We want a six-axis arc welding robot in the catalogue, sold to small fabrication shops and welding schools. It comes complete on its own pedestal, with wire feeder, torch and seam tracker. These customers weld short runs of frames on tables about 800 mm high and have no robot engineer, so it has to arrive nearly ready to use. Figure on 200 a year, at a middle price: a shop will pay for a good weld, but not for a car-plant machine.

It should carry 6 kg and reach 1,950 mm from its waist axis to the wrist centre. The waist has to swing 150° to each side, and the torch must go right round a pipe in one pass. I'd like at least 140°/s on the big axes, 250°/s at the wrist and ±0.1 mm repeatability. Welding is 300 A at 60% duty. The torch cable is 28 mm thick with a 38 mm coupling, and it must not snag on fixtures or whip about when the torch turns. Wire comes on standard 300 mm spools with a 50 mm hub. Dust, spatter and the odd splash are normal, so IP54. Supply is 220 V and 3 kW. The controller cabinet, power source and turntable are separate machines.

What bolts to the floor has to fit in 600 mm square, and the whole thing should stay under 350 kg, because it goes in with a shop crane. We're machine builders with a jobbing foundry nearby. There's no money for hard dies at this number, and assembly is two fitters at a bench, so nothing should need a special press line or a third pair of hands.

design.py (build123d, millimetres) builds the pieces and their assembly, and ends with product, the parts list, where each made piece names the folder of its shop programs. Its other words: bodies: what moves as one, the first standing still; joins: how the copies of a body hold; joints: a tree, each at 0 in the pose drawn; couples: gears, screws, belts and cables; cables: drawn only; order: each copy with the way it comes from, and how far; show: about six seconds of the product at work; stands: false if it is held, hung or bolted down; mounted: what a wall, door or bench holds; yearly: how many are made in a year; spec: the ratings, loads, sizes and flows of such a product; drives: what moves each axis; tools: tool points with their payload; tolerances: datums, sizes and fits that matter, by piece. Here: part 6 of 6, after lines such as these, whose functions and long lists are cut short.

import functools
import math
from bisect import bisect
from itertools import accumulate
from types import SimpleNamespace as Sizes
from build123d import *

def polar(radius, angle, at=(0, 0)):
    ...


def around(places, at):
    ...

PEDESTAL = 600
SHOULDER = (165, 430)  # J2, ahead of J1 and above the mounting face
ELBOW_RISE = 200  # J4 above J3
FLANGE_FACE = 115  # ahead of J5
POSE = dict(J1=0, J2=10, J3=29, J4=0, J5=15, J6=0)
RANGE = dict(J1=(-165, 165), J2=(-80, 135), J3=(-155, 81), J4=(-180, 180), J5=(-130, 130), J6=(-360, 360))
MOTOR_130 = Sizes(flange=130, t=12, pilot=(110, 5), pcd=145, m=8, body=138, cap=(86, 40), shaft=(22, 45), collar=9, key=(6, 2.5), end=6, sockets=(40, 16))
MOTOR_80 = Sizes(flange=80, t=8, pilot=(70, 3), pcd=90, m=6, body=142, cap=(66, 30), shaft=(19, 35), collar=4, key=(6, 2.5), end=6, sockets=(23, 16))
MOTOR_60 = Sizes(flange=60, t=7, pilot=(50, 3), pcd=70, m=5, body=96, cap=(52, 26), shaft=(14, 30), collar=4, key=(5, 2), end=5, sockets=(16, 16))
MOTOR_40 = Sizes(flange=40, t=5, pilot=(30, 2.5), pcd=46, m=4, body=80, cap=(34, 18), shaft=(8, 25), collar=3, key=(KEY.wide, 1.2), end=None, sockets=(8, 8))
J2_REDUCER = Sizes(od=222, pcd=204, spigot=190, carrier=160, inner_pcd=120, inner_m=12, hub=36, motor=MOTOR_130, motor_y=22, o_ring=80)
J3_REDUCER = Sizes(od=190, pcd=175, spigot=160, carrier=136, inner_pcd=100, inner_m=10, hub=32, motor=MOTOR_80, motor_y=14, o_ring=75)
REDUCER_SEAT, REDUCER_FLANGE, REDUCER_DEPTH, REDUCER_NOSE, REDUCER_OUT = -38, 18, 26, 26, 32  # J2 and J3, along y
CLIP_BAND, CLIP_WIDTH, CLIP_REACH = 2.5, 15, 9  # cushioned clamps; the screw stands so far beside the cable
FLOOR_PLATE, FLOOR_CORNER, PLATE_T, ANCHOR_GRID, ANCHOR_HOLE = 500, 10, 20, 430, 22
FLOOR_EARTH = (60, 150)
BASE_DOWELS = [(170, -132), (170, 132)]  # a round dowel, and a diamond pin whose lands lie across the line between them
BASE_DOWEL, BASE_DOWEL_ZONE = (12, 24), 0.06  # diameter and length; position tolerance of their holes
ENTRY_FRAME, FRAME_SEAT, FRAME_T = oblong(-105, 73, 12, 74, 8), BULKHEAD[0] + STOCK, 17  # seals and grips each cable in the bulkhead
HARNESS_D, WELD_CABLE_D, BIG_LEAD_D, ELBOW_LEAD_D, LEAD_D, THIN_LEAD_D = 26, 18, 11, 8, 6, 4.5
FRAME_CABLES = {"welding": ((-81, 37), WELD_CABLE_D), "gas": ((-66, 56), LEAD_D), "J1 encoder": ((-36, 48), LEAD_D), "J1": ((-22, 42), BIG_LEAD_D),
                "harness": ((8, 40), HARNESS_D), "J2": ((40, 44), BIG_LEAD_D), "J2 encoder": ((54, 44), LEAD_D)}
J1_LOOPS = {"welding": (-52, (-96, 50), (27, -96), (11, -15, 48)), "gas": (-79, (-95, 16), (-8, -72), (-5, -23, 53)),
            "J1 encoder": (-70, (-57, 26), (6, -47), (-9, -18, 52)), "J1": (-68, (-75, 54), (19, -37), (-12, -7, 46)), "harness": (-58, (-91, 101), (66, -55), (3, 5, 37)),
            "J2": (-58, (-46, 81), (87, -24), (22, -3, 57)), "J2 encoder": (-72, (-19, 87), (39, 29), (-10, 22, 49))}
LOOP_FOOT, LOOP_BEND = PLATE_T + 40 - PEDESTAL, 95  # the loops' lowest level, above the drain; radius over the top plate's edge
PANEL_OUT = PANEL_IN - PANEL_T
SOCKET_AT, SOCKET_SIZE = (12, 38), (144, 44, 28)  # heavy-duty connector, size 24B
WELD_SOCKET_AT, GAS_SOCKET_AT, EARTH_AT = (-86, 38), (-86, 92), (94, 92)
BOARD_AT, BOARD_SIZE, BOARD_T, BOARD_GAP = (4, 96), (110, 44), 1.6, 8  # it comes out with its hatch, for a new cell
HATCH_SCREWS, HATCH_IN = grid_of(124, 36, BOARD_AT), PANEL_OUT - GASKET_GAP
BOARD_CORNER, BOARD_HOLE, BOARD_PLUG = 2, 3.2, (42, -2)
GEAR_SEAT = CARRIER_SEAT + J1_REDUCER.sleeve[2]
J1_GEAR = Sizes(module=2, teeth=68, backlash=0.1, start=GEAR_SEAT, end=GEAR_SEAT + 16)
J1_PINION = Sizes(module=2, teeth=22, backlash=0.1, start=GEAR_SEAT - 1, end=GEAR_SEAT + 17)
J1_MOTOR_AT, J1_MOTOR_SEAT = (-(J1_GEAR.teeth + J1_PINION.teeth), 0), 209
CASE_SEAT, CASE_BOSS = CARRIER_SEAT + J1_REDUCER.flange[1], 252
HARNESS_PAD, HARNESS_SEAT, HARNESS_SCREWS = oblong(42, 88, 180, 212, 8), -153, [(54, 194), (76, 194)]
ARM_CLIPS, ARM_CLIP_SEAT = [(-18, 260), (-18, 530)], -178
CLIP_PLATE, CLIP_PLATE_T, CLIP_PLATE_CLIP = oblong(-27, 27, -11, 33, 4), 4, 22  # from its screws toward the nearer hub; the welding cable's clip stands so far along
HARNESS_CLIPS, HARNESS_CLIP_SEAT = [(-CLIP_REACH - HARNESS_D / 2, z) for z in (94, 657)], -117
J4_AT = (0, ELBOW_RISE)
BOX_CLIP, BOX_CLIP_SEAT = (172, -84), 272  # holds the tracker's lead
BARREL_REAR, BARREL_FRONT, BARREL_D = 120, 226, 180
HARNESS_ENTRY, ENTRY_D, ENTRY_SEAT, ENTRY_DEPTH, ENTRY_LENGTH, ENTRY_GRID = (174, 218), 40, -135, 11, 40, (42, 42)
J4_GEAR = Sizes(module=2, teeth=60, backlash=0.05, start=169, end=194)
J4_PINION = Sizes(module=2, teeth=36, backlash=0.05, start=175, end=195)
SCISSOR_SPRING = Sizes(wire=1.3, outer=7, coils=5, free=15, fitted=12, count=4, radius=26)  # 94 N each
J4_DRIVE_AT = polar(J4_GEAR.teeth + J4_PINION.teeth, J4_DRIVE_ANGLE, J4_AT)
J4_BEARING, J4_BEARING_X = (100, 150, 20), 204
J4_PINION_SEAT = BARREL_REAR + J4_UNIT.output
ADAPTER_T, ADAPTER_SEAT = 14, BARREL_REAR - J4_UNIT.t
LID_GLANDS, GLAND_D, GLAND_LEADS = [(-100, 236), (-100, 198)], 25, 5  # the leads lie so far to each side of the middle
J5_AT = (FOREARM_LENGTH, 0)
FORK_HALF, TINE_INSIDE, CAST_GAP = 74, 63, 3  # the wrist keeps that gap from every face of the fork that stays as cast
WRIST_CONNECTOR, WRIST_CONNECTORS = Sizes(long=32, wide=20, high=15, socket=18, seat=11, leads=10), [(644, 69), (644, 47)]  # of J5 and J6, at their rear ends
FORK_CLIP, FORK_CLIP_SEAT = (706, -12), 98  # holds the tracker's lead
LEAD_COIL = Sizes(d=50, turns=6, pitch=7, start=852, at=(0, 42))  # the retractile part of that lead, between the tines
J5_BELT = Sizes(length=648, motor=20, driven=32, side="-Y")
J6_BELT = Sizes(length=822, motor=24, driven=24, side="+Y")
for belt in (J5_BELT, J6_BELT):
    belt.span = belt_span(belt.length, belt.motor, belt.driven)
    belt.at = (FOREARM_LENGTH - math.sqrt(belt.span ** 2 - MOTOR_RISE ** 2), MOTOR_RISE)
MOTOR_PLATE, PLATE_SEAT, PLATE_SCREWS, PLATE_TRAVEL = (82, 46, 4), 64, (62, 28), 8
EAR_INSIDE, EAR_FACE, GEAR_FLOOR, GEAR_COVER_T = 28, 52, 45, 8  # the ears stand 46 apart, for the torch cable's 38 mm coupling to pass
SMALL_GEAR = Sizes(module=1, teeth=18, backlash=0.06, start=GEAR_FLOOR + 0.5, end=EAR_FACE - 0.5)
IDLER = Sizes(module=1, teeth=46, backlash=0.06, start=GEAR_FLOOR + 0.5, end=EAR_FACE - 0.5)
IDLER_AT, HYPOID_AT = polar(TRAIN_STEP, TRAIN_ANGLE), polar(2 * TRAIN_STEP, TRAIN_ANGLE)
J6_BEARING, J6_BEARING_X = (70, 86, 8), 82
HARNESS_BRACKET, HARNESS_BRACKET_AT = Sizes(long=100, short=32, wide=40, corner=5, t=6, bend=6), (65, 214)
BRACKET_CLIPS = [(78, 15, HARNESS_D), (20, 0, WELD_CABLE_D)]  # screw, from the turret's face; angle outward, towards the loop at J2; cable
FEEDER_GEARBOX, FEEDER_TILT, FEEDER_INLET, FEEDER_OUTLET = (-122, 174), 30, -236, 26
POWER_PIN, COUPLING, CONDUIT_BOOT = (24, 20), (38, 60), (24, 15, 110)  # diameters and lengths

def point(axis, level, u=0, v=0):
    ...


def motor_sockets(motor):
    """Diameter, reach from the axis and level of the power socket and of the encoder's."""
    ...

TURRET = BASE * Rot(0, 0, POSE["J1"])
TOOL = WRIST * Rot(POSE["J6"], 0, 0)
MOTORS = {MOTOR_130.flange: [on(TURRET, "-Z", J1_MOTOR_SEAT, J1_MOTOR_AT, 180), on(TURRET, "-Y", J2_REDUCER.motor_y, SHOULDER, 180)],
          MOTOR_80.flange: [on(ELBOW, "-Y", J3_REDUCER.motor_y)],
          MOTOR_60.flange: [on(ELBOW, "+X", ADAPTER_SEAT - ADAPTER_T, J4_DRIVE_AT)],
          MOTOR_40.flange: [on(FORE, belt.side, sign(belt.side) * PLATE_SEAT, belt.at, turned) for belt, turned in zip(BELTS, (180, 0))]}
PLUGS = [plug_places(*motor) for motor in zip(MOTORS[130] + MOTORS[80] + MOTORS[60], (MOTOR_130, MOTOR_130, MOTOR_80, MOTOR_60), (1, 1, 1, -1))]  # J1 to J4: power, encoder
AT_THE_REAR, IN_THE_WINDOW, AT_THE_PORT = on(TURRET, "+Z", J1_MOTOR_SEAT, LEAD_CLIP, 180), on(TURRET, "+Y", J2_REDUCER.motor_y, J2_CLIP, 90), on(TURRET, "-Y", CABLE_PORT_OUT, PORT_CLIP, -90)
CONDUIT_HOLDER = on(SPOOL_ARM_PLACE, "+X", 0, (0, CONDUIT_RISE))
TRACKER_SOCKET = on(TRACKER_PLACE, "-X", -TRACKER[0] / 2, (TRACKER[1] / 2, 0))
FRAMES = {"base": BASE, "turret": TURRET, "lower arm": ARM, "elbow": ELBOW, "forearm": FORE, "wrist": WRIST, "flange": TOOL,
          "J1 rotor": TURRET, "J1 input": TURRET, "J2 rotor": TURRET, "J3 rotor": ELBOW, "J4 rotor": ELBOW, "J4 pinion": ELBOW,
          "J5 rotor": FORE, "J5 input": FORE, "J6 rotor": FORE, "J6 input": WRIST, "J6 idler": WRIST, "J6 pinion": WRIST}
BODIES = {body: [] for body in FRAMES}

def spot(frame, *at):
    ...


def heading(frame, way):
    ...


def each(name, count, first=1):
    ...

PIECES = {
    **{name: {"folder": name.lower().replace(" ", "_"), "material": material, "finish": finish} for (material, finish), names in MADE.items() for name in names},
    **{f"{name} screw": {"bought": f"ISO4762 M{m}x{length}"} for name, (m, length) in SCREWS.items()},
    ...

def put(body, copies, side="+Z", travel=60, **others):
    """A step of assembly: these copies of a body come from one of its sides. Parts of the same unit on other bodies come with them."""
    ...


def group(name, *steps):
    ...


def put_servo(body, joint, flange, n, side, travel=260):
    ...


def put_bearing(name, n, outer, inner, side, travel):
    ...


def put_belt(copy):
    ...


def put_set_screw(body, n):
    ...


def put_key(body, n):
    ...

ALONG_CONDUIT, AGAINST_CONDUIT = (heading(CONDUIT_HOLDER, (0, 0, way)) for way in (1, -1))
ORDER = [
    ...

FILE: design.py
    group("J6 idler", put("J6 idler", "J6 idler-1"), put_bearing("Small bearing", 4, "J6 idler", "wrist", "+Y", 30), put("wrist", "Idler pin-1", "-Y")),
    group("wrist", put("wrist", "Wrist housing-1"), put("wrist", "J6 rear seal-1", "+X"), put("wrist", "@J6 pinion", "+Y"), put("J6 pinion", "J6 gear-1", "+Y"), put("wrist", "@J6 idler", "+Y"),
          put("wrist", "Pinion spacer-1", "+Y"), put_bearing("Pinion bearing", 2, "wrist", "J6 pinion", "+Y", 30), put("J6 pinion", "Pinion nut-1", "+Y"), put("wrist", "Gear cover dowel-1", "+Y"),
          put("wrist", "Gear cover-1", "+Y"), put("wrist", each("Gear cover screw", 4), "+Y"), put_bearing("Ear bearing", 1, "wrist", "forearm", "+Y", 30),
          put("wrist", "@tool flange", "+X"), put("wrist", each("J6 retainer screw", 6), "+X"), put_bearing("Pilot bearing", 1, "wrist", "J5 input", "-Y", 40)),
    group("J5 input", put("forearm", "J5 cap-1"), put_bearing("Small bearing", 1, "forearm", "J5 input", "+Y", 30),
          put("J5 input", "J5 shaft-1", "+Y"), put("J5 input", "J5 wave generator-1", "+Y"), put_key("J5 input", 1)),
    group("J6 input", put("forearm", "J6 sleeve-1"), put_bearing("Small bearing", 2, "forearm", "J6 input", "-Y", 30), put("J6 input", "J6 input gear-1", "-Y"),
          put_bearing("Small bearing", 3, "forearm", "J6 input", "+Y", 30), put_key("J6 input", 2)),
    group("J5 motor", put("forearm", "Motor plate-1"), put_servo("forearm", "J5", 40, 1, "+Y"), put("forearm", each("Servo 40 screw", 4), "+Y", 110), put("J5 rotor", "J5 motor pulley-1", "-Y"), put_set_screw("J5 rotor", 1)),
    group("J6 motor", put("forearm", "Motor plate-2"), put_servo("forearm", "J6", 40, 2, "-Y"), put("forearm", each("Servo 40 screw", 4, 5), "-Y", 110), put("J6 rotor", "J6 pulley-1", "+Y"), put_set_screw("J6 rotor", 3)),
    group("fork", put("forearm", "Fork-1"), put("forearm", "Lead clip-2"), put("forearm", "Clip screw-5"), put("forearm", "Sleeve guide-1", "-X", 70), put("forearm", "Sleeve seal-1", "-X", 70), put("wrist", "@wrist", "+X", 100), put("wrist", "J5 output dowel-1", "-Y"),
          put("forearm", "J5 circular spline-1", "-Y", wrist="J5 flexspline-1"), put("wrist", each("J5 output screw", 6), "-Y"), put("forearm", "@J5 input", "-Y"), put("forearm", each("J5 reducer screw", 6), "-Y"),
          put("forearm", "@J6 input", "+Y"), put("forearm", each("J6 sleeve screw", 4), "+Y"),
          put("J5 input", "J5 driven pulley-1", "-Y"), put_set_screw("J5 input", 2), put("J6 input", "J6 pulley-2", "+Y"), put_set_screw("J6 input", 4),
          put("forearm", "@J5 motor", "-Y", 130), put("forearm", each("Motor plate screw", 4), "-Y"), put_belt("J5 belt-1"),
          put("forearm", "@J6 motor", "+Y", 130), put("forearm", each("Motor plate screw", 4, 5), "+Y"), put_belt("J6 belt-1"),
          # The leads' free ends go in at the rear window and out at the fork's open root; then the motors are plugged in.
          put("forearm", each("Wrist connector", 2), "-Y"), put("forearm", each("Wrist connector screw", 4), "-Y"),
          put("elbow", "Inner sleeve-1", "-X", 90)),  # the leads are laid along it in the open, and tube and J4 shaft slide over both
    group("J4 retainer", put("elbow", "J4 retainer-1"), put("elbow", "J4 front seal-1", "+X")),
    group("forearm", put("forearm", "Forearm tube-1"), put("forearm", "Tube dowel-1", "-X"), put("forearm", "Tube dowel-2", "+X"), put("forearm", "@fork", "+X", 440), put("forearm", each("Tube screw", 6), "-X", 300),
          put("forearm", "J4 shaft-1", "-X", 160), put("forearm", each("J4 shaft screw", 12), "-X", 130), put("elbow", "@J4 retainer", "-X", 150), put_bearing("J4 bearing", 1, "elbow", "forearm", "-X", 130),
          put("forearm", "J4 gear-1", "-X", 110), put("forearm", each("J4 gear screw", 8), "-X", 80)),
    put("forearm", "@forearm", "+X", 130), *(put("elbow", [f"J4 retainer screw-{n}" for n in side], "+X") for side in ((1, 2, 7, 8), (3, 4, 5, 6))),
    put("elbow", "Grease plug-8", "+X"),  # once the scissor gear's service pin is drawn out through its port
    put("forearm", "Cover gasket-1", "-Y"), put("forearm", "Right cover-1", "-Y"), put("forearm", each("Cover screw", 8), "-Y"),
    put("forearm", "Cover gasket-2", "+Y"), put("forearm", "Left cover-1", "+Y"), put("forearm", each("Cover screw", 8, 9), "+Y"),
    group("lid", put("elbow", "Elbow lid-1"), put("elbow", "Sleeve grommet-1", "-X", 20), put("elbow", ["Upper gland-1", "Lower gland-1"], "-X", 20), put("elbow", each("Gland screw", 8), "-X")),
    put("elbow", "Lid gasket-1", "-X"), put("elbow", "@lid", "-X", 40), put("elbow", each("Lid screw", 6), "-X"),
    put("elbow", "Feeder plate-1"), put("elbow", each("Feeder plate screw", 4)), put("elbow", "Feeder insulator-1"), put("elbow", ["Feeder frame-1", "Feeder motor-1", "Feed rolls-1"], travel=200),
    *(put("elbow", each(name, 4), "-Z", 40) for name in ("Insulating bush", "Feeder washer", "Feeder screw")), put("elbow", "Rotary coupling-1", "+X", 600),
    put("flange", "Torch flange-1", "+X"), put("flange", each("Tool screw", 6), "+X"), put("flange", ["Collision sensor-1", "Sensor nose-1"], "+X"),
    put("flange", ["Torch body-1", "Torch neck-1", "Contact tip-1", "Gas nozzle-1"], "+X"),
    group("tracker", put("flange", ["Tracker-1", "Tracker nose-1", "Tracker socket-1"]), put("flange", "Tracker plate-1", "-Y"), put("flange", each("Tracker screw", 2), "-Y")),
    put("flange", "Clamp half-1", "-Y"), put("flange", "@tracker", "-Y", 80), put("flange", "Clamp half-2", "+Y"), put("flange", each("Clamp screw", 2), "+Y"),
    group("spool holder", put("turret", "Spool post-1"), put("turret", "Spool foot-1", "-Y"), put("turret", "Spool shelf-1"), put("turret", "Spool head-1"), put("turret", each("Spool gusset", 2), "-Y"),
          put("turret", "Spool arm-1", "+Y"), put("turret", each("Spool head screw", 2), "-Y"), put("turret", "Conduit coupling-1", ALONG_CONDUIT, 30),
          put("turret", "Conduit coupling nut-1", AGAINST_CONDUIT, 20), put("turret", "Spool cover-1", "+Y", 130), put("turret", "Spool hub-1", "+Y", 130), put("turret", "Spool hub screw-1", "-Y")),
    put("turret", "@spool holder", "+Y"), put("turret", each("Spool foot screw", 2), "+Y"),
]

SMALL_BEARING_SEATS = [("J5 shaft", "J5 cap")] + [("J6 input gear", "J6 sleeve")] * 2 + [("Idler pin", "J6 idler")]
# Inner rings are drawn at their shafts' nominal size; the seats are ground to k5
BEARING_SEATS = [("Centre bearing", 1, "Centre gear", "Turret"), ("J4 bearing", 1, "J4 shaft", "Elbow housing"), ("J6 bearing", 1, "Tool flange", "Wrist housing"),
                 ("Pinion bearing", 1, "Hypoid pinion", "Wrist housing"), ("Pinion bearing", 2, "Hypoid pinion", "Gear cover"), *(("Small bearing", n, *seats) for n, seats in enumerate(SMALL_BEARING_SEATS, 1))]
PRESSED = [("J1 seal", "Turret"), ("J4 rear seal", "Elbow housing"), ("J4 front seal", "J4 retainer"), ("Sleeve seal", "Fork"), ("J6 rear seal", "Wrist housing"), ("J6 front seal", "J6 retainer"),
           ("Gear cover dowel", "Wrist housing"), ("Tool dowel", "Tool flange"), ("Idler pin", "Wrist housing"), ("J6 gear", "Hypoid pinion"), ("Hypoid ring", "Tool flange"), ("J5 wave generator", "J5 shaft"),
           ("Stop pin", "Base"), ("Cable guard", "Turret"), ("Sleeve grommet", "Inner sleeve"), ("J5 output dowel", "Wrist housing")]
DOWEL_SEATS = {"Base dowel": ["Top plate"], "Base diamond pin": ["Top plate"], "Carrier dowel": ["Base", "Lower arm", "Lower arm"], "Case dowel": ["Turret", "Turret", "Elbow housing"], "Tube dowel": ["Forearm tube"] * 2,
               "Scissor pin": ["J4 scissor ring"] * SCISSOR_SPRING.count}
WELDED = [("Column", "Floor plate"), ("Column", "Top plate"), ("Spool post", "Spool foot"), ("Spool post", "Spool shelf"), ("Spool head", "Spool shelf")]  # fillet welds, MAG
JOINS = [*([f"{a}-1", f"{b}-1", "weld"] for a, b in WELDED), *([f"{a}-1", f"{b}-1", "press"] for a, b in PRESSED),
         *([f"{name} {part} ring-{n}", f"{seat}-1", "press"] for name, n, *seats in BEARING_SEATS for part, seat in zip(("inner", "outer"), seats)),
         *([f"{name}-{n}", f"{seat}-1", "press"] for name, seats in DOWEL_SEATS.items() for n, seat in enumerate(seats, 1)), ["Rating plate-1", "Base-1", "glue"],
         ["Pilot bearing outer ring-1", "Wrist housing-1", "press"], ["Ear bearing outer ring-1", "Gear cover-1", "press"],  # their inner rings slide
         *([gusset, plate, "weld"] for gusset in each("Spool gusset", 2) for plate in ("Spool shelf-1", "Spool head-1")),
         ["Sleeve grommet-1", "Elbow lid-1", "snap"],
         *([half, "Torch neck-1", "clamp"] for half in each("Clamp half", 2))]


def hinge(name, parent, body, axis, level=0, at=(0, 0)):
    frame = FRAMES[body]
    travel = {"range": [end - POSE[name] for end in RANGE[name]]} if name in RANGE else {}
    return {"name": name, "type": "hinge", "on": parent, "moves": body, "at": spot(frame, *point(axis, level, *at)), "axis": heading(frame, point(axis, 1)), **travel}


JOINTS = [hinge("J1", "base", "turret", "Z", CASE_SEAT), hinge("J2", "turret", "lower arm", "Y", REDUCER_SEAT), hinge("J3", "lower arm", "elbow", "Y", REDUCER_SEAT),
          hinge("J4", "elbow", "forearm", "X", J4_BEARING_X + 10), hinge("J5", "forearm", "wrist", "Y"), hinge("J6", "wrist", "flange", "X", J6_BEARING_X + 4),
          *(hinge(body, parent, body, *where) for body, parent, *where in (
              ("J1 input", "turret", "Z", GEAR_SEAT), ("J1 rotor", "turret", "Z", J1_MOTOR_SEAT, J1_MOTOR_AT), ("J2 rotor", "turret", "Y", J2_REDUCER.motor_y, SHOULDER), ("J3 rotor", "elbow", "Y", J3_REDUCER.motor_y),
              ("J4 pinion", "elbow", "X", J4_PINION_SEAT, J4_DRIVE_AT), ("J4 rotor", "elbow", "X", ADAPTER_SEAT - ADAPTER_T, J4_DRIVE_AT),
              ("J5 input", "forearm", "Y", -70, J5_AT), ("J5 rotor", "forearm", "Y", -PLATE_SEAT, J5_BELT.at), ("J6 pinion", "wrist", "Y", GEAR_FLOOR, HYPOID_AT),
              ("J6 idler", "wrist", "Y", GEAR_FLOOR + 3, IDLER_AT), ("J6 input", "wrist", "Y", 60), ("J6 rotor", "forearm", "Y", PLATE_SEAT, J6_BELT.at)))]


def geared(follows, drive, ratio, follower, driver, **more):
    return {"follows": follows, "drive": drive, "ratio": ratio, "between": [f"{follower}-1", f"{driver}-1"], **more}


COUPLES = [geared("J1 input", "J1", -36.75, "J1 reducer input", "J1 reducer carrier", unit=True), geared("J1 rotor", "J1 input", -J1_GEAR.teeth / J1_PINION.teeth, "J1 pinion", "Centre gear"),
           geared("J2 rotor", "J2", 121, "J2 reducer input gear", "J2 reducer carrier", unit=True), geared("J3 rotor", "J3", -153, "J3 reducer input gear", "J3 reducer carrier", unit=True),
           geared("J4 pinion", "J4", -J4_GEAR.teeth / J4_PINION.teeth, "J4 pinion", "J4 gear"), geared("J4 rotor", "J4 pinion", -50, "J4 wave generator", "J4 flexspline", unit=True),
           geared("J5 input", "J5", -50, "J5 wave generator", "J5 flexspline", unit=True),
           {"follows": "J5 rotor", "drive": "J5 input", "between": ["J5 motor pulley-1", "J5 driven pulley-1"], "belt": "J5 belt-1"},
           geared("J6 pinion", "J6", 45, "Hypoid pinion", "Hypoid ring", unit=True), geared("J6 idler", "J6 pinion", -SMALL_GEAR.teeth / IDLER.teeth, "J6 idler", "J6 gear"),
           geared("J6 input", "J6 idler", -IDLER.teeth / SMALL_GEAR.teeth, "J6 input gear", "J6 idler"),
           {"follows": "J6 rotor", "drive": "J6 input", "between": ["J6 pulley-1", "J6 pulley-2"], "belt": "J6 belt-1"}]
# Motor, its number, and at the joint: rated and peak N m (the lesser of motor times ratio times efficiency and the reducer's rating), degrees a second.
DRIVES = {"J1": (130, 1, 790, 2370, 160), "J2": (130, 2, 920, 2770, 160), "J3": (80, 1, 385, 1030, 160), "J4": (60, 1, 41, 93, 300), "J5": (40, 1, 19, 44, 300), "J6": (40, 2, 8.5, 25, 500)}


def cable(d, finish, *stretches):
    """stretches: (body, corner, corner, ...), in that body's frame. A corner is rounded as widely as its straights allow, or to the radius that is its fourth size."""
    corners = [(body, (FRAMES[body] * Pos(*at[:3])).position, min((*at[3:], 900))) for body, *places in stretches for at in places]
    runs = [b[1] - a[1] for a, b in zip(corners, corners[1:])]
    ways = [run.normalized() for run in runs]
    bends = [0, *(math.tan(math.radians(a.get_angle(b)) / 2) for a, b in zip(ways, ways[1:])), 0]
    room = [run.length / (a + b + 1e-6) for run, a, b in zip(runs, bends, bends[1:])]
    through = [(*corners[0][:2], ways[0])]
    for (body, at, most), bend, into, out, *radii in zip(corners[1:], bends[1:], ways, ways[1:], room, room[1:]):
        radius, angle, inward = min(most, *radii), 2 * math.atan(bend), (out - into * into.dot(out)).normalized()
        steps = math.ceil(math.degrees(angle) / 30)
        for turned in (angle * k / steps for k in range(steps + 1)):
            through.append((body, at + (into * (math.sin(turned) - bend) + inward * (1 - math.cos(turned))) * radius, into * math.cos(turned) + inward * math.sin(turned)))
    through.append((*corners[-1][:2], ways[-1]))
    kept = [p for p, after in zip(through, through[1:]) if (after[1] - p[1]).length > 2] + through[-1:]
    return {"d": d, "finish": finish, "through": [[body, list(at), list(way)] for body, at, way in kept]}


def towards(body, place, start, reach):
    """The last two corners of a lead that ends on a fitting's x."""
    return [tuple((FRAMES[body].inverse() * place * Pos(*start) * Pos(step, 0, 0)).position) for step in (reach, 0)]


def to_plug(joint, n, reach=30):
    d = (MOTOR_130, MOTOR_130, MOTOR_80, MOTOR_60)[joint - 1].sockets[n]
    return towards("turret" if joint < 3 else "elbow", PLUGS[joint - 1][n], (1.7 * d, 0, 0.78 * d), reach)


def main_pole(y, z):
    return PANEL_OUT + 14, SOCKET_AT[0] + y, SOCKET_AT[1] + z


def through_pedestal(name, *start):
    """From the back of the panel, where it starts on the main socket if nothing else is said, through the cable entry and round its loop to the tube of J1."""
    at, d = FRAME_CABLES[name]
    drop, falling, rising, mouth = J1_LOOPS[name]
    entry = *(start or [(PANEL_OUT + 14, *at)]), (FRAME_SEAT - FRAME_T - 14, *at, 4 * d)
    return ("base", *entry, (drop, *at, LOOP_BEND), (*falling, LOOP_FOOT), (*rising, LOOP_FOOT)), ("turret", mouth)


def in_clip(place, aside, before=24, after=24):
    """Two corners on a line through a clip on the turret, which a motor's two leads share: each lies aside of its middle."""
    return [tuple((TURRET.inverse() * place * Pos(WELD_CABLE_D / 2 + CLIP_REACH, along, WELD_CABLE_D / 2 + CLIP_BAND + aside)).position) for along in (before, -after)]


def elbow_pole(x, z, end):
    return [(HARNESS_ENTRY[0] + x, y, HARNESS_ENTRY[1] + z) for y in (ENTRY_SEAT + ENTRY_DEPTH, end)]

def through_lid(x, z, gland, aside, rise, out=40):
    y, height = LID_GLANDS[gland][0] + aside * GLAND_LEADS, LID_GLANDS[gland][1] + rise * GLAND_LEADS
    return "elbow", *elbow_pole(x, z, y), (BARREL_REAR + 10, y, height), (BARREL_REAR - out, y, height, 25)


def wrist_pole(joint, n, end, reach):
    """The last two corners of a lead that ends on a wrist connector's rear (0) or front (1)."""
    x, z = WRIST_CONNECTORS[joint - 5]
    return [(x + end * WRIST_CONNECTOR.long + out, -FORK_HALF - WRIST_CONNECTOR.high / 2, z + (0.5 - n) * WRIST_CONNECTOR.leads) for out in (reach if end else -reach, 0)]


def wrist_lead(k, joint, n, *bay):
    """It lies slack between the inner sleeve and the forearm tube, where it winds and unwinds as J4 turns."""
    z, angle = 9 - 6 * k, 142 + 11 * k
    turns = [(x, *polar(36, angle + twist)) for x, twist in ((262, 0), (284, 30), (306, 60), (334, 80), (362, 60), (384, 30), (406, 0), (428, -30), (450, -58), (478, -70))]
    y, height = polar(31.3, angle, J4_AT)
    return cable(*WRIST_LEADS[n], ("elbow", *elbow_pole(13, z, -86), (124, -86, HARNESS_ENTRY[1] + z), (124, y, height), (160, y, height)),
                 ("forearm", (236, *polar(31.3, angle)), *turns, (545, z, 36), *bay, *wrist_pole(joint, n, 0, 20)))


def motor_tail(joint, n, reach, *bay):
    """A wrist motor comes with it. It is pushed out of the front window before the motor goes in, and plugged in outside."""
    _, out, level = motor_sockets(MOTOR_40)[n]
    return cable(*WRIST_LEADS[n], ("forearm", *towards("forearm", MOTORS[40][joint - 5], (out, 0, level), reach)[::-1], *bay, *wrist_pole(joint, n, 1, 20)))


def along_arm(aside):
    """Through both clips on the arm."""
    x, y = ARM_CLIPS[0][0] + CLIP_REACH + WELD_CABLE_D / 2, ARM_CLIP_SEAT - CLIP_PLATE_T - CLIP_BAND - WELD_CABLE_D / 2 - aside
    return "lower arm", (x + 76, y - 24, 98), (x, y, 185, 80), (x, y, 605), (x - 50, y - 12, 700)


def through_bracket(clip, before):
    distance, outward, d = BRACKET_CLIPS[clip]
    eye = polar(CLIP_REACH + d / 2, -90 - outward, (HARNESS_BRACKET_AT[0], HARNESS_SEAT - distance))
    return [(*polar(along, -outward, eye), HARNESS_BRACKET_AT[1] + CLIP_BAND + d / 2) for along in (-before, 120)]


def through_clip(at, seat, reach):
    return [(at[0] + x, at[1] + CLIP_REACH + LEAD_D / 2, seat + CLIP_BAND + LEAD_D / 2, reach) for x in (-reach, reach)]


def coiled(coil):
    """Four corners a turn, about x. The lead comes down into it on the left, and rises out of it on the right."""
    return [(coil.start + coil.pitch * k / 4, *polar(coil.d / math.sqrt(2), -45 - 90 * k, coil.at)) for k in range(4 * coil.turns + 3)]


# Supplies, from the controller's cabinet by the main connector:
#   drive outputs, three-phase 220 V, on screened robot cable with thin-wall cores (three phases, earth, brake pair):
#     J1 and J2: 18 A, 54 A peak; 2.5 mm2, cores 2.6, cable 11 mm; 70 A poles in the main connector and the M40 plugs
#     J3: 6 A, 18 A peak; 1.5 mm2, cores 2, cable 8 mm; 40 A poles in the main connector, 25 A at the elbow, 30 A in the M23 plug
#     J4: 2.8 A, 8 A peak; J5 and J6: 1.1 A, 3.3 A peak; 0.5 mm2, cores 1.3, cable 6 mm; 10 A poles, 9 A in the motor plugs
#   24 V, 10 A: a brake relay for each motor (0.3 to 0.9 A), the feeder's drive (3.5 A) and gas valve, the tracker (0.4 A), the collision sensor's input
#   5 V, 1.2 A: the six encoders, each on its drive's serial input; 3.6 V, 1 mA from the battery board's two cells keeps their counts
#   welding current, 350 A at 60% duty, from the power source by the welding socket, on 95 mm2 (470 A in free air, 350 A bundled); it returns by the work's own lead
# Each motor has an orange lead (phases, earth, brake) and a green one (encoder). Those of J3 to J6, the feeder's and the tracker's run to the elbow in the harness. The cables fill 43% of the tube of J1.
# The torch cable turns freely in its rotary coupling, so J4 and J6 do not twist it. The collision sensor's pair runs inside it, from the feeder over the coupling's slip rings.
# The tracker's lead is clipped to the elbow and the fork only; its bow between the clips is the slack for J4. It is a PUR spiral cable with straight ends:
#   its heat-set coil pays out as J5 and J6 wind the outer loop round the wrist, and draws the slack back, away from the arc.
# Every line through J1, the welding cable and the gas hose too, is a PUR-sheathed robot type, rated for a twist of 360 degrees a metre each way. It is gripped in the cable entry and clipped on the turret,
#   and hangs untied and greased between them, so it twists along its whole rise from the pedestal's foot and turns with the guard that it lies on.
# The harness has a loop of 505 between its clamps at J2, and one of 485 at J3.
# The wire conduit is 2400 long. With bends of 100 it needs 2300 at most, with the arm folded down in front (J2 110, J3 81).
# The gas hose is tied to the welding cable; the ties are left out
# Each drive guards its motor against overload. The stop buttons on cabinet and pendant drop the drives' two contactors and all brake relays.
ORANGE, GREEN, EARTH, BLACK_RUBBER = "orange plastic", "green plastic", "#9bbf2e plastic", "black rubber"
WRIST_LEADS = [(LEAD_D, ORANGE), (THIN_LEAD_D, GREEN)]
POWER_ASIDE, ENCODER_ASIDE, HARNESS_RUN = 3, -5.7, HARNESS_CLIP_SEAT - CLIP_BAND - HARNESS_D / 2
CABLES = [
    cable(28, BLACK_RUBBER, ("base", (PANEL_OUT - 74, 12, -8), (PANEL_OUT - 74, 12, -120), (-400, 12, 15 - PEDESTAL), (-600, 0, 15 - PEDESTAL))),  # to the controller
    cable(WELD_CABLE_D, BLACK_RUBBER, ("base", *((PANEL_OUT - out, *WELD_SOCKET_AT) for out in (70, 150)), (-440, -80, 10 - PEDESTAL), (-600, -60, 10 - PEDESTAL))),  # to the power source
    cable(6, BLACK_RUBBER, ("base", *((PANEL_OUT - out, *GAS_SOCKET_AT) for out in (30, 180)), (-460, -104, 4 - PEDESTAL), (-600, -84, 4 - PEDESTAL))),  # to the gas bottle
    cable(4, BLACK_RUBBER, ("base", *((x, *around([BOARD_PLUG], BOARD_AT)[0]) for x in (HATCH_IN + BOARD_GAP + BOARD_T, -220)), (-222, 30, 58), (-250, 28, 50), main_pole(16, 12))),  # from the battery board, with slack for drawing it out
    cable(5, EARTH, ("base", main_pole(44, -10), (-250, 56, 28), (-228, 75, 44), (-236, *EARTH_AT), (PANEL_OUT + 12, *EARTH_AT))),  # earth wire to the panel
    cable(5, EARTH, ("base", *((PANEL_OUT - out, *EARTH_AT) for out in (10, 40)), (-320, 100, -60), *((-FLOOR_EARTH[1], FLOOR_EARTH[0], PLATE_T + up - PEDESTAL) for up in (240, 10)))),  # and on to the pedestal
    cable(HARNESS_D, BLACK_RUBBER, *through_pedestal("harness"),
          ("turret", (-6, 24, 302), (-22, -112, 242), *through_bracket(0, 106), (326, -237, 285)),
          ("lower arm", (34, -223, -8), (0, HARNESS_RUN, 38), (0, HARNESS_RUN, 748), (52, -297, 797)),
          ("elbow", (HARNESS_ENTRY[0], -280, HARNESS_ENTRY[1]), (HARNESS_ENTRY[0], ENTRY_SEAT - ENTRY_LENGTH, HARNESS_ENTRY[1]))),
    cable(WELD_CABLE_D, BLACK_RUBBER, *through_pedestal("welding", *((PANEL_OUT + x, *WELD_SOCKET_AT) for x in (26, 34))),
          ("turret", (16, -1, 251), (0, -81, 238), (-14, -115, 218), *through_bracket(1, 76), (378, -195, 400)), along_arm(0),
          ("elbow", (-90, -205, 90), (-10, -170, ELBOW_RISE), (-10, -44, ELBOW_RISE))),
    cable(LEAD_D, BLACK_RUBBER, *through_pedestal("gas", *((PANEL_OUT + x, *GAS_SOCKET_AT) for x in (18, 28))),
          ("turret", (3, -20, 233), (6, -70, 223), (-30, -112, 196), (-34, -194, 200), (11, -212, 212), (51, -209, 233), (90, -211, 232), (192, -204, 230), (374, -211, 400)), along_arm(16),
          ("elbow", (-98, -223, 97), (-12, -175, ELBOW_RISE + 14), (-10, -70, ELBOW_RISE + 14), (-10, -15, ELBOW_RISE + 14))),
    cable(BIG_LEAD_D, ORANGE, *through_pedestal("J1"),
          ("turret", (-14, -7, 238), (-12, -79, 228), (-38, -121, 197), *in_clip(AT_THE_PORT, POWER_ASIDE, 36, 56), (-188, -103, 230), *in_clip(AT_THE_REAR, POWER_ASIDE),
           (-190, 109, 228), (-196, 169, 290), *to_plug(1, 0, 40))),
    cable(LEAD_D, GREEN, *through_pedestal("J1 encoder"),
          ("turret", (-4, -17, 233), (-7, -67, 219), (-44, -108, 204), (-47, -136, 226), *in_clip(AT_THE_PORT, ENCODER_ASIDE, 27, 47), (-183, -96, 215), *in_clip(AT_THE_REAR, ENCODER_ASIDE),
           (-186, 113, 213), (-170, 191, 300), *to_plug(1, 1, 110))),
    cable(BIG_LEAD_D, ORANGE, *through_pedestal("J2"),
          ("turret", (15, 17, 251), *in_clip(IN_THE_WINDOW, POWER_ASIDE, 43, 50), (175, 104, 312), (108, 163, 289), *to_plug(2, 0, 40))),
    cable(LEAD_D, GREEN, *through_pedestal("J2 encoder"),
          ("turret", (-21, 8, 185), (-16, 24, 245), (28, 23, 300), *in_clip(IN_THE_WINDOW, ENCODER_ASIDE, 62, 62), (188, 103, 324), (138, 177, 331), *to_plug(2, 1, 50))),
    cable(ELBOW_LEAD_D, ORANGE, (*through_lid(-2, -4, 1, 1, 1, 62), (62, -83, 146), (62, 40, 120), *to_plug(3, 0, 60))),
    cable(LEAD_D, GREEN, (*through_lid(3, -14, 1, 1, -1, 57), (77, -94, 133), (93, 40, 104), *to_plug(3, 1, 64))),
    cable(LEAD_D, ORANGE, (*through_lid(-6, -13, 1, -1, -1, 52), (70, -106, 126), (77, -30, 125), (54, 40, 108), (40, 100, 96), *to_plug(4, 0, 40))),
    cable(LEAD_D, GREEN, (*through_lid(-10, -4, 1, -1, 1, 68), (50, -104, 150), (48, 40, 120), (4, 96, 100), *to_plug(4, 1, 36))),
    wrist_lead(0, 6, 0, (597, 12, 57), (626, 12, 51)),
    wrist_lead(1, 6, 1, (595, 6, 57), (629, 5, 40)),
    wrist_lead(2, 5, 0, (596, 0, 51), (623, 0, 78)),
    wrist_lead(3, 5, 1, (597, -9, 53), (629, -12, 63)),
    motor_tail(6, 0, 31, (694, -43, 48)),
    motor_tail(6, 1, 21),
    motor_tail(5, 0, 21, (696, -48, 72)),
    motor_tail(5, 1, 16, (718, -12, 68), (698, -50, 63)),
    cable(LEAD_D, BLACK_RUBBER, (*through_lid(-4, 6, 0, 1, 0, 66), (60, -40, 262), (70, 65, 319), (22.3, 66, 292))),  # to the feeder's motor
    cable(LEAD_D, BLACK_RUBBER, (*through_lid(3, 13, 0, -1, 0, 66), (56, -87, 286), *through_clip(BOX_CLIP, BOX_CLIP_SEAT, 34)),
          ("forearm", (340, -50, 225), (500, -24, 290), *through_clip(FORK_CLIP, FORK_CLIP_SEAT, 60), (LEAD_COIL.start, LEAD_COIL.d / 2, FORK_CLIP_SEAT), *coiled(LEAD_COIL), (1010, 0, 70)),
          ("flange", (120, 0, 385), (240, 0, 425), *towards("flange", TRACKER_SOCKET * Rot(0, -90, 0), (32, 0, 0), 110))),  # to the tracker
    cable(28, BLACK_RUBBER, ("elbow", (FEEDER_OUTLET + COUPLING[1], *J4_AT), (500, *J4_AT)), ("forearm", (640, 0, 0), (790, 0, -95), (940, 0, -8)), ("wrist", (0, 0, 0), (FLANGE_FACE + 100, 0, 0))),  # torch cable
    cable(3, BLACK_RUBBER, ("flange", (FLANGE_FACE + 100, 17, 0), (FLANGE_FACE + 70, 17, 0), (FLANGE_FACE + 50, 21, 0))),  # from its end to the collision sensor
    cable(12, BLACK_RUBBER, ("elbow", *((FEEDER_INLET - CONDUIT_BOOT[2] - out, *J4_AT) for out in (0, 85))),
          ("turret", (-305, -255, 1410), (-785, -550, 1075), (-960, -415, 805), (-715, 25, 730), *towards("turret", CONDUIT_HOLDER * Rot(0, -90, 0), (CONDUIT_BOOT[2], 0, 0), 55))),  # wire conduit
]
product = {
    "name": "Six-axis arc welding robot",
    "yearly": 200,
    "pieces": PIECES,
    "bodies": BODIES,
    "joins": JOINS,
    "joints": JOINTS,
    "couples": COUPLES,
    "drives": [{"joint": joint, "by": [f"Servo {flange} stator-{n}", f"Servo {flange} rotor-{n}"], "rated": rated, "peak": peak, "speed": speed, "brake": True, **({"with": "J5"} if joint == "J6" else {})}
               for joint, (flange, n, rated, peak, speed) in DRIVES.items()],
    "tools": [{"on": "Tool flange-1", "at": spot(TOOL, FLANGE_FACE, 0, 0), "payload_kg": 6}],
    "cables": CABLES,
    "order": ORDER,
    "tolerances": {name: {"features": [{"at": [*at, level], "size": "H7", "position": BASE_DOWEL_ZONE} for at in BASE_DOWELS]}
                   for name, level in (("Top plate", PLATE_T - BASE_DOWEL[1] / 4), ("Base", BASE_DOWEL[1] / 4))},
    "show": [{"move": {"J1": -85, "J2": -20, "J3": -25, "J5": 50}, "seconds": 1.1},
             {"move": {"J1": -25, "J2": 25, "J3": -10, "J4": 35, "J5": 30, "J6": -60}, "seconds": 1},
             {"move": {"J1": 25, "J2": 28, "J3": -14, "J4": -35, "J5": 32, "J6": 60}, "seconds": 2.2, "steady": True},
             {"move": {"J1": 85, "J2": -20, "J3": -25, "J4": 0, "J5": 50, "J6": 0}, "seconds": 1},
             {"move": {joint: 0 for joint in POSE}, "seconds": 1.1}],
    "stands": False,
    "mounted": ["Floor plate-1"],
    "spec": {"grams": 300000, "volts": 220, "watts": 3000, "ip": 54},
}
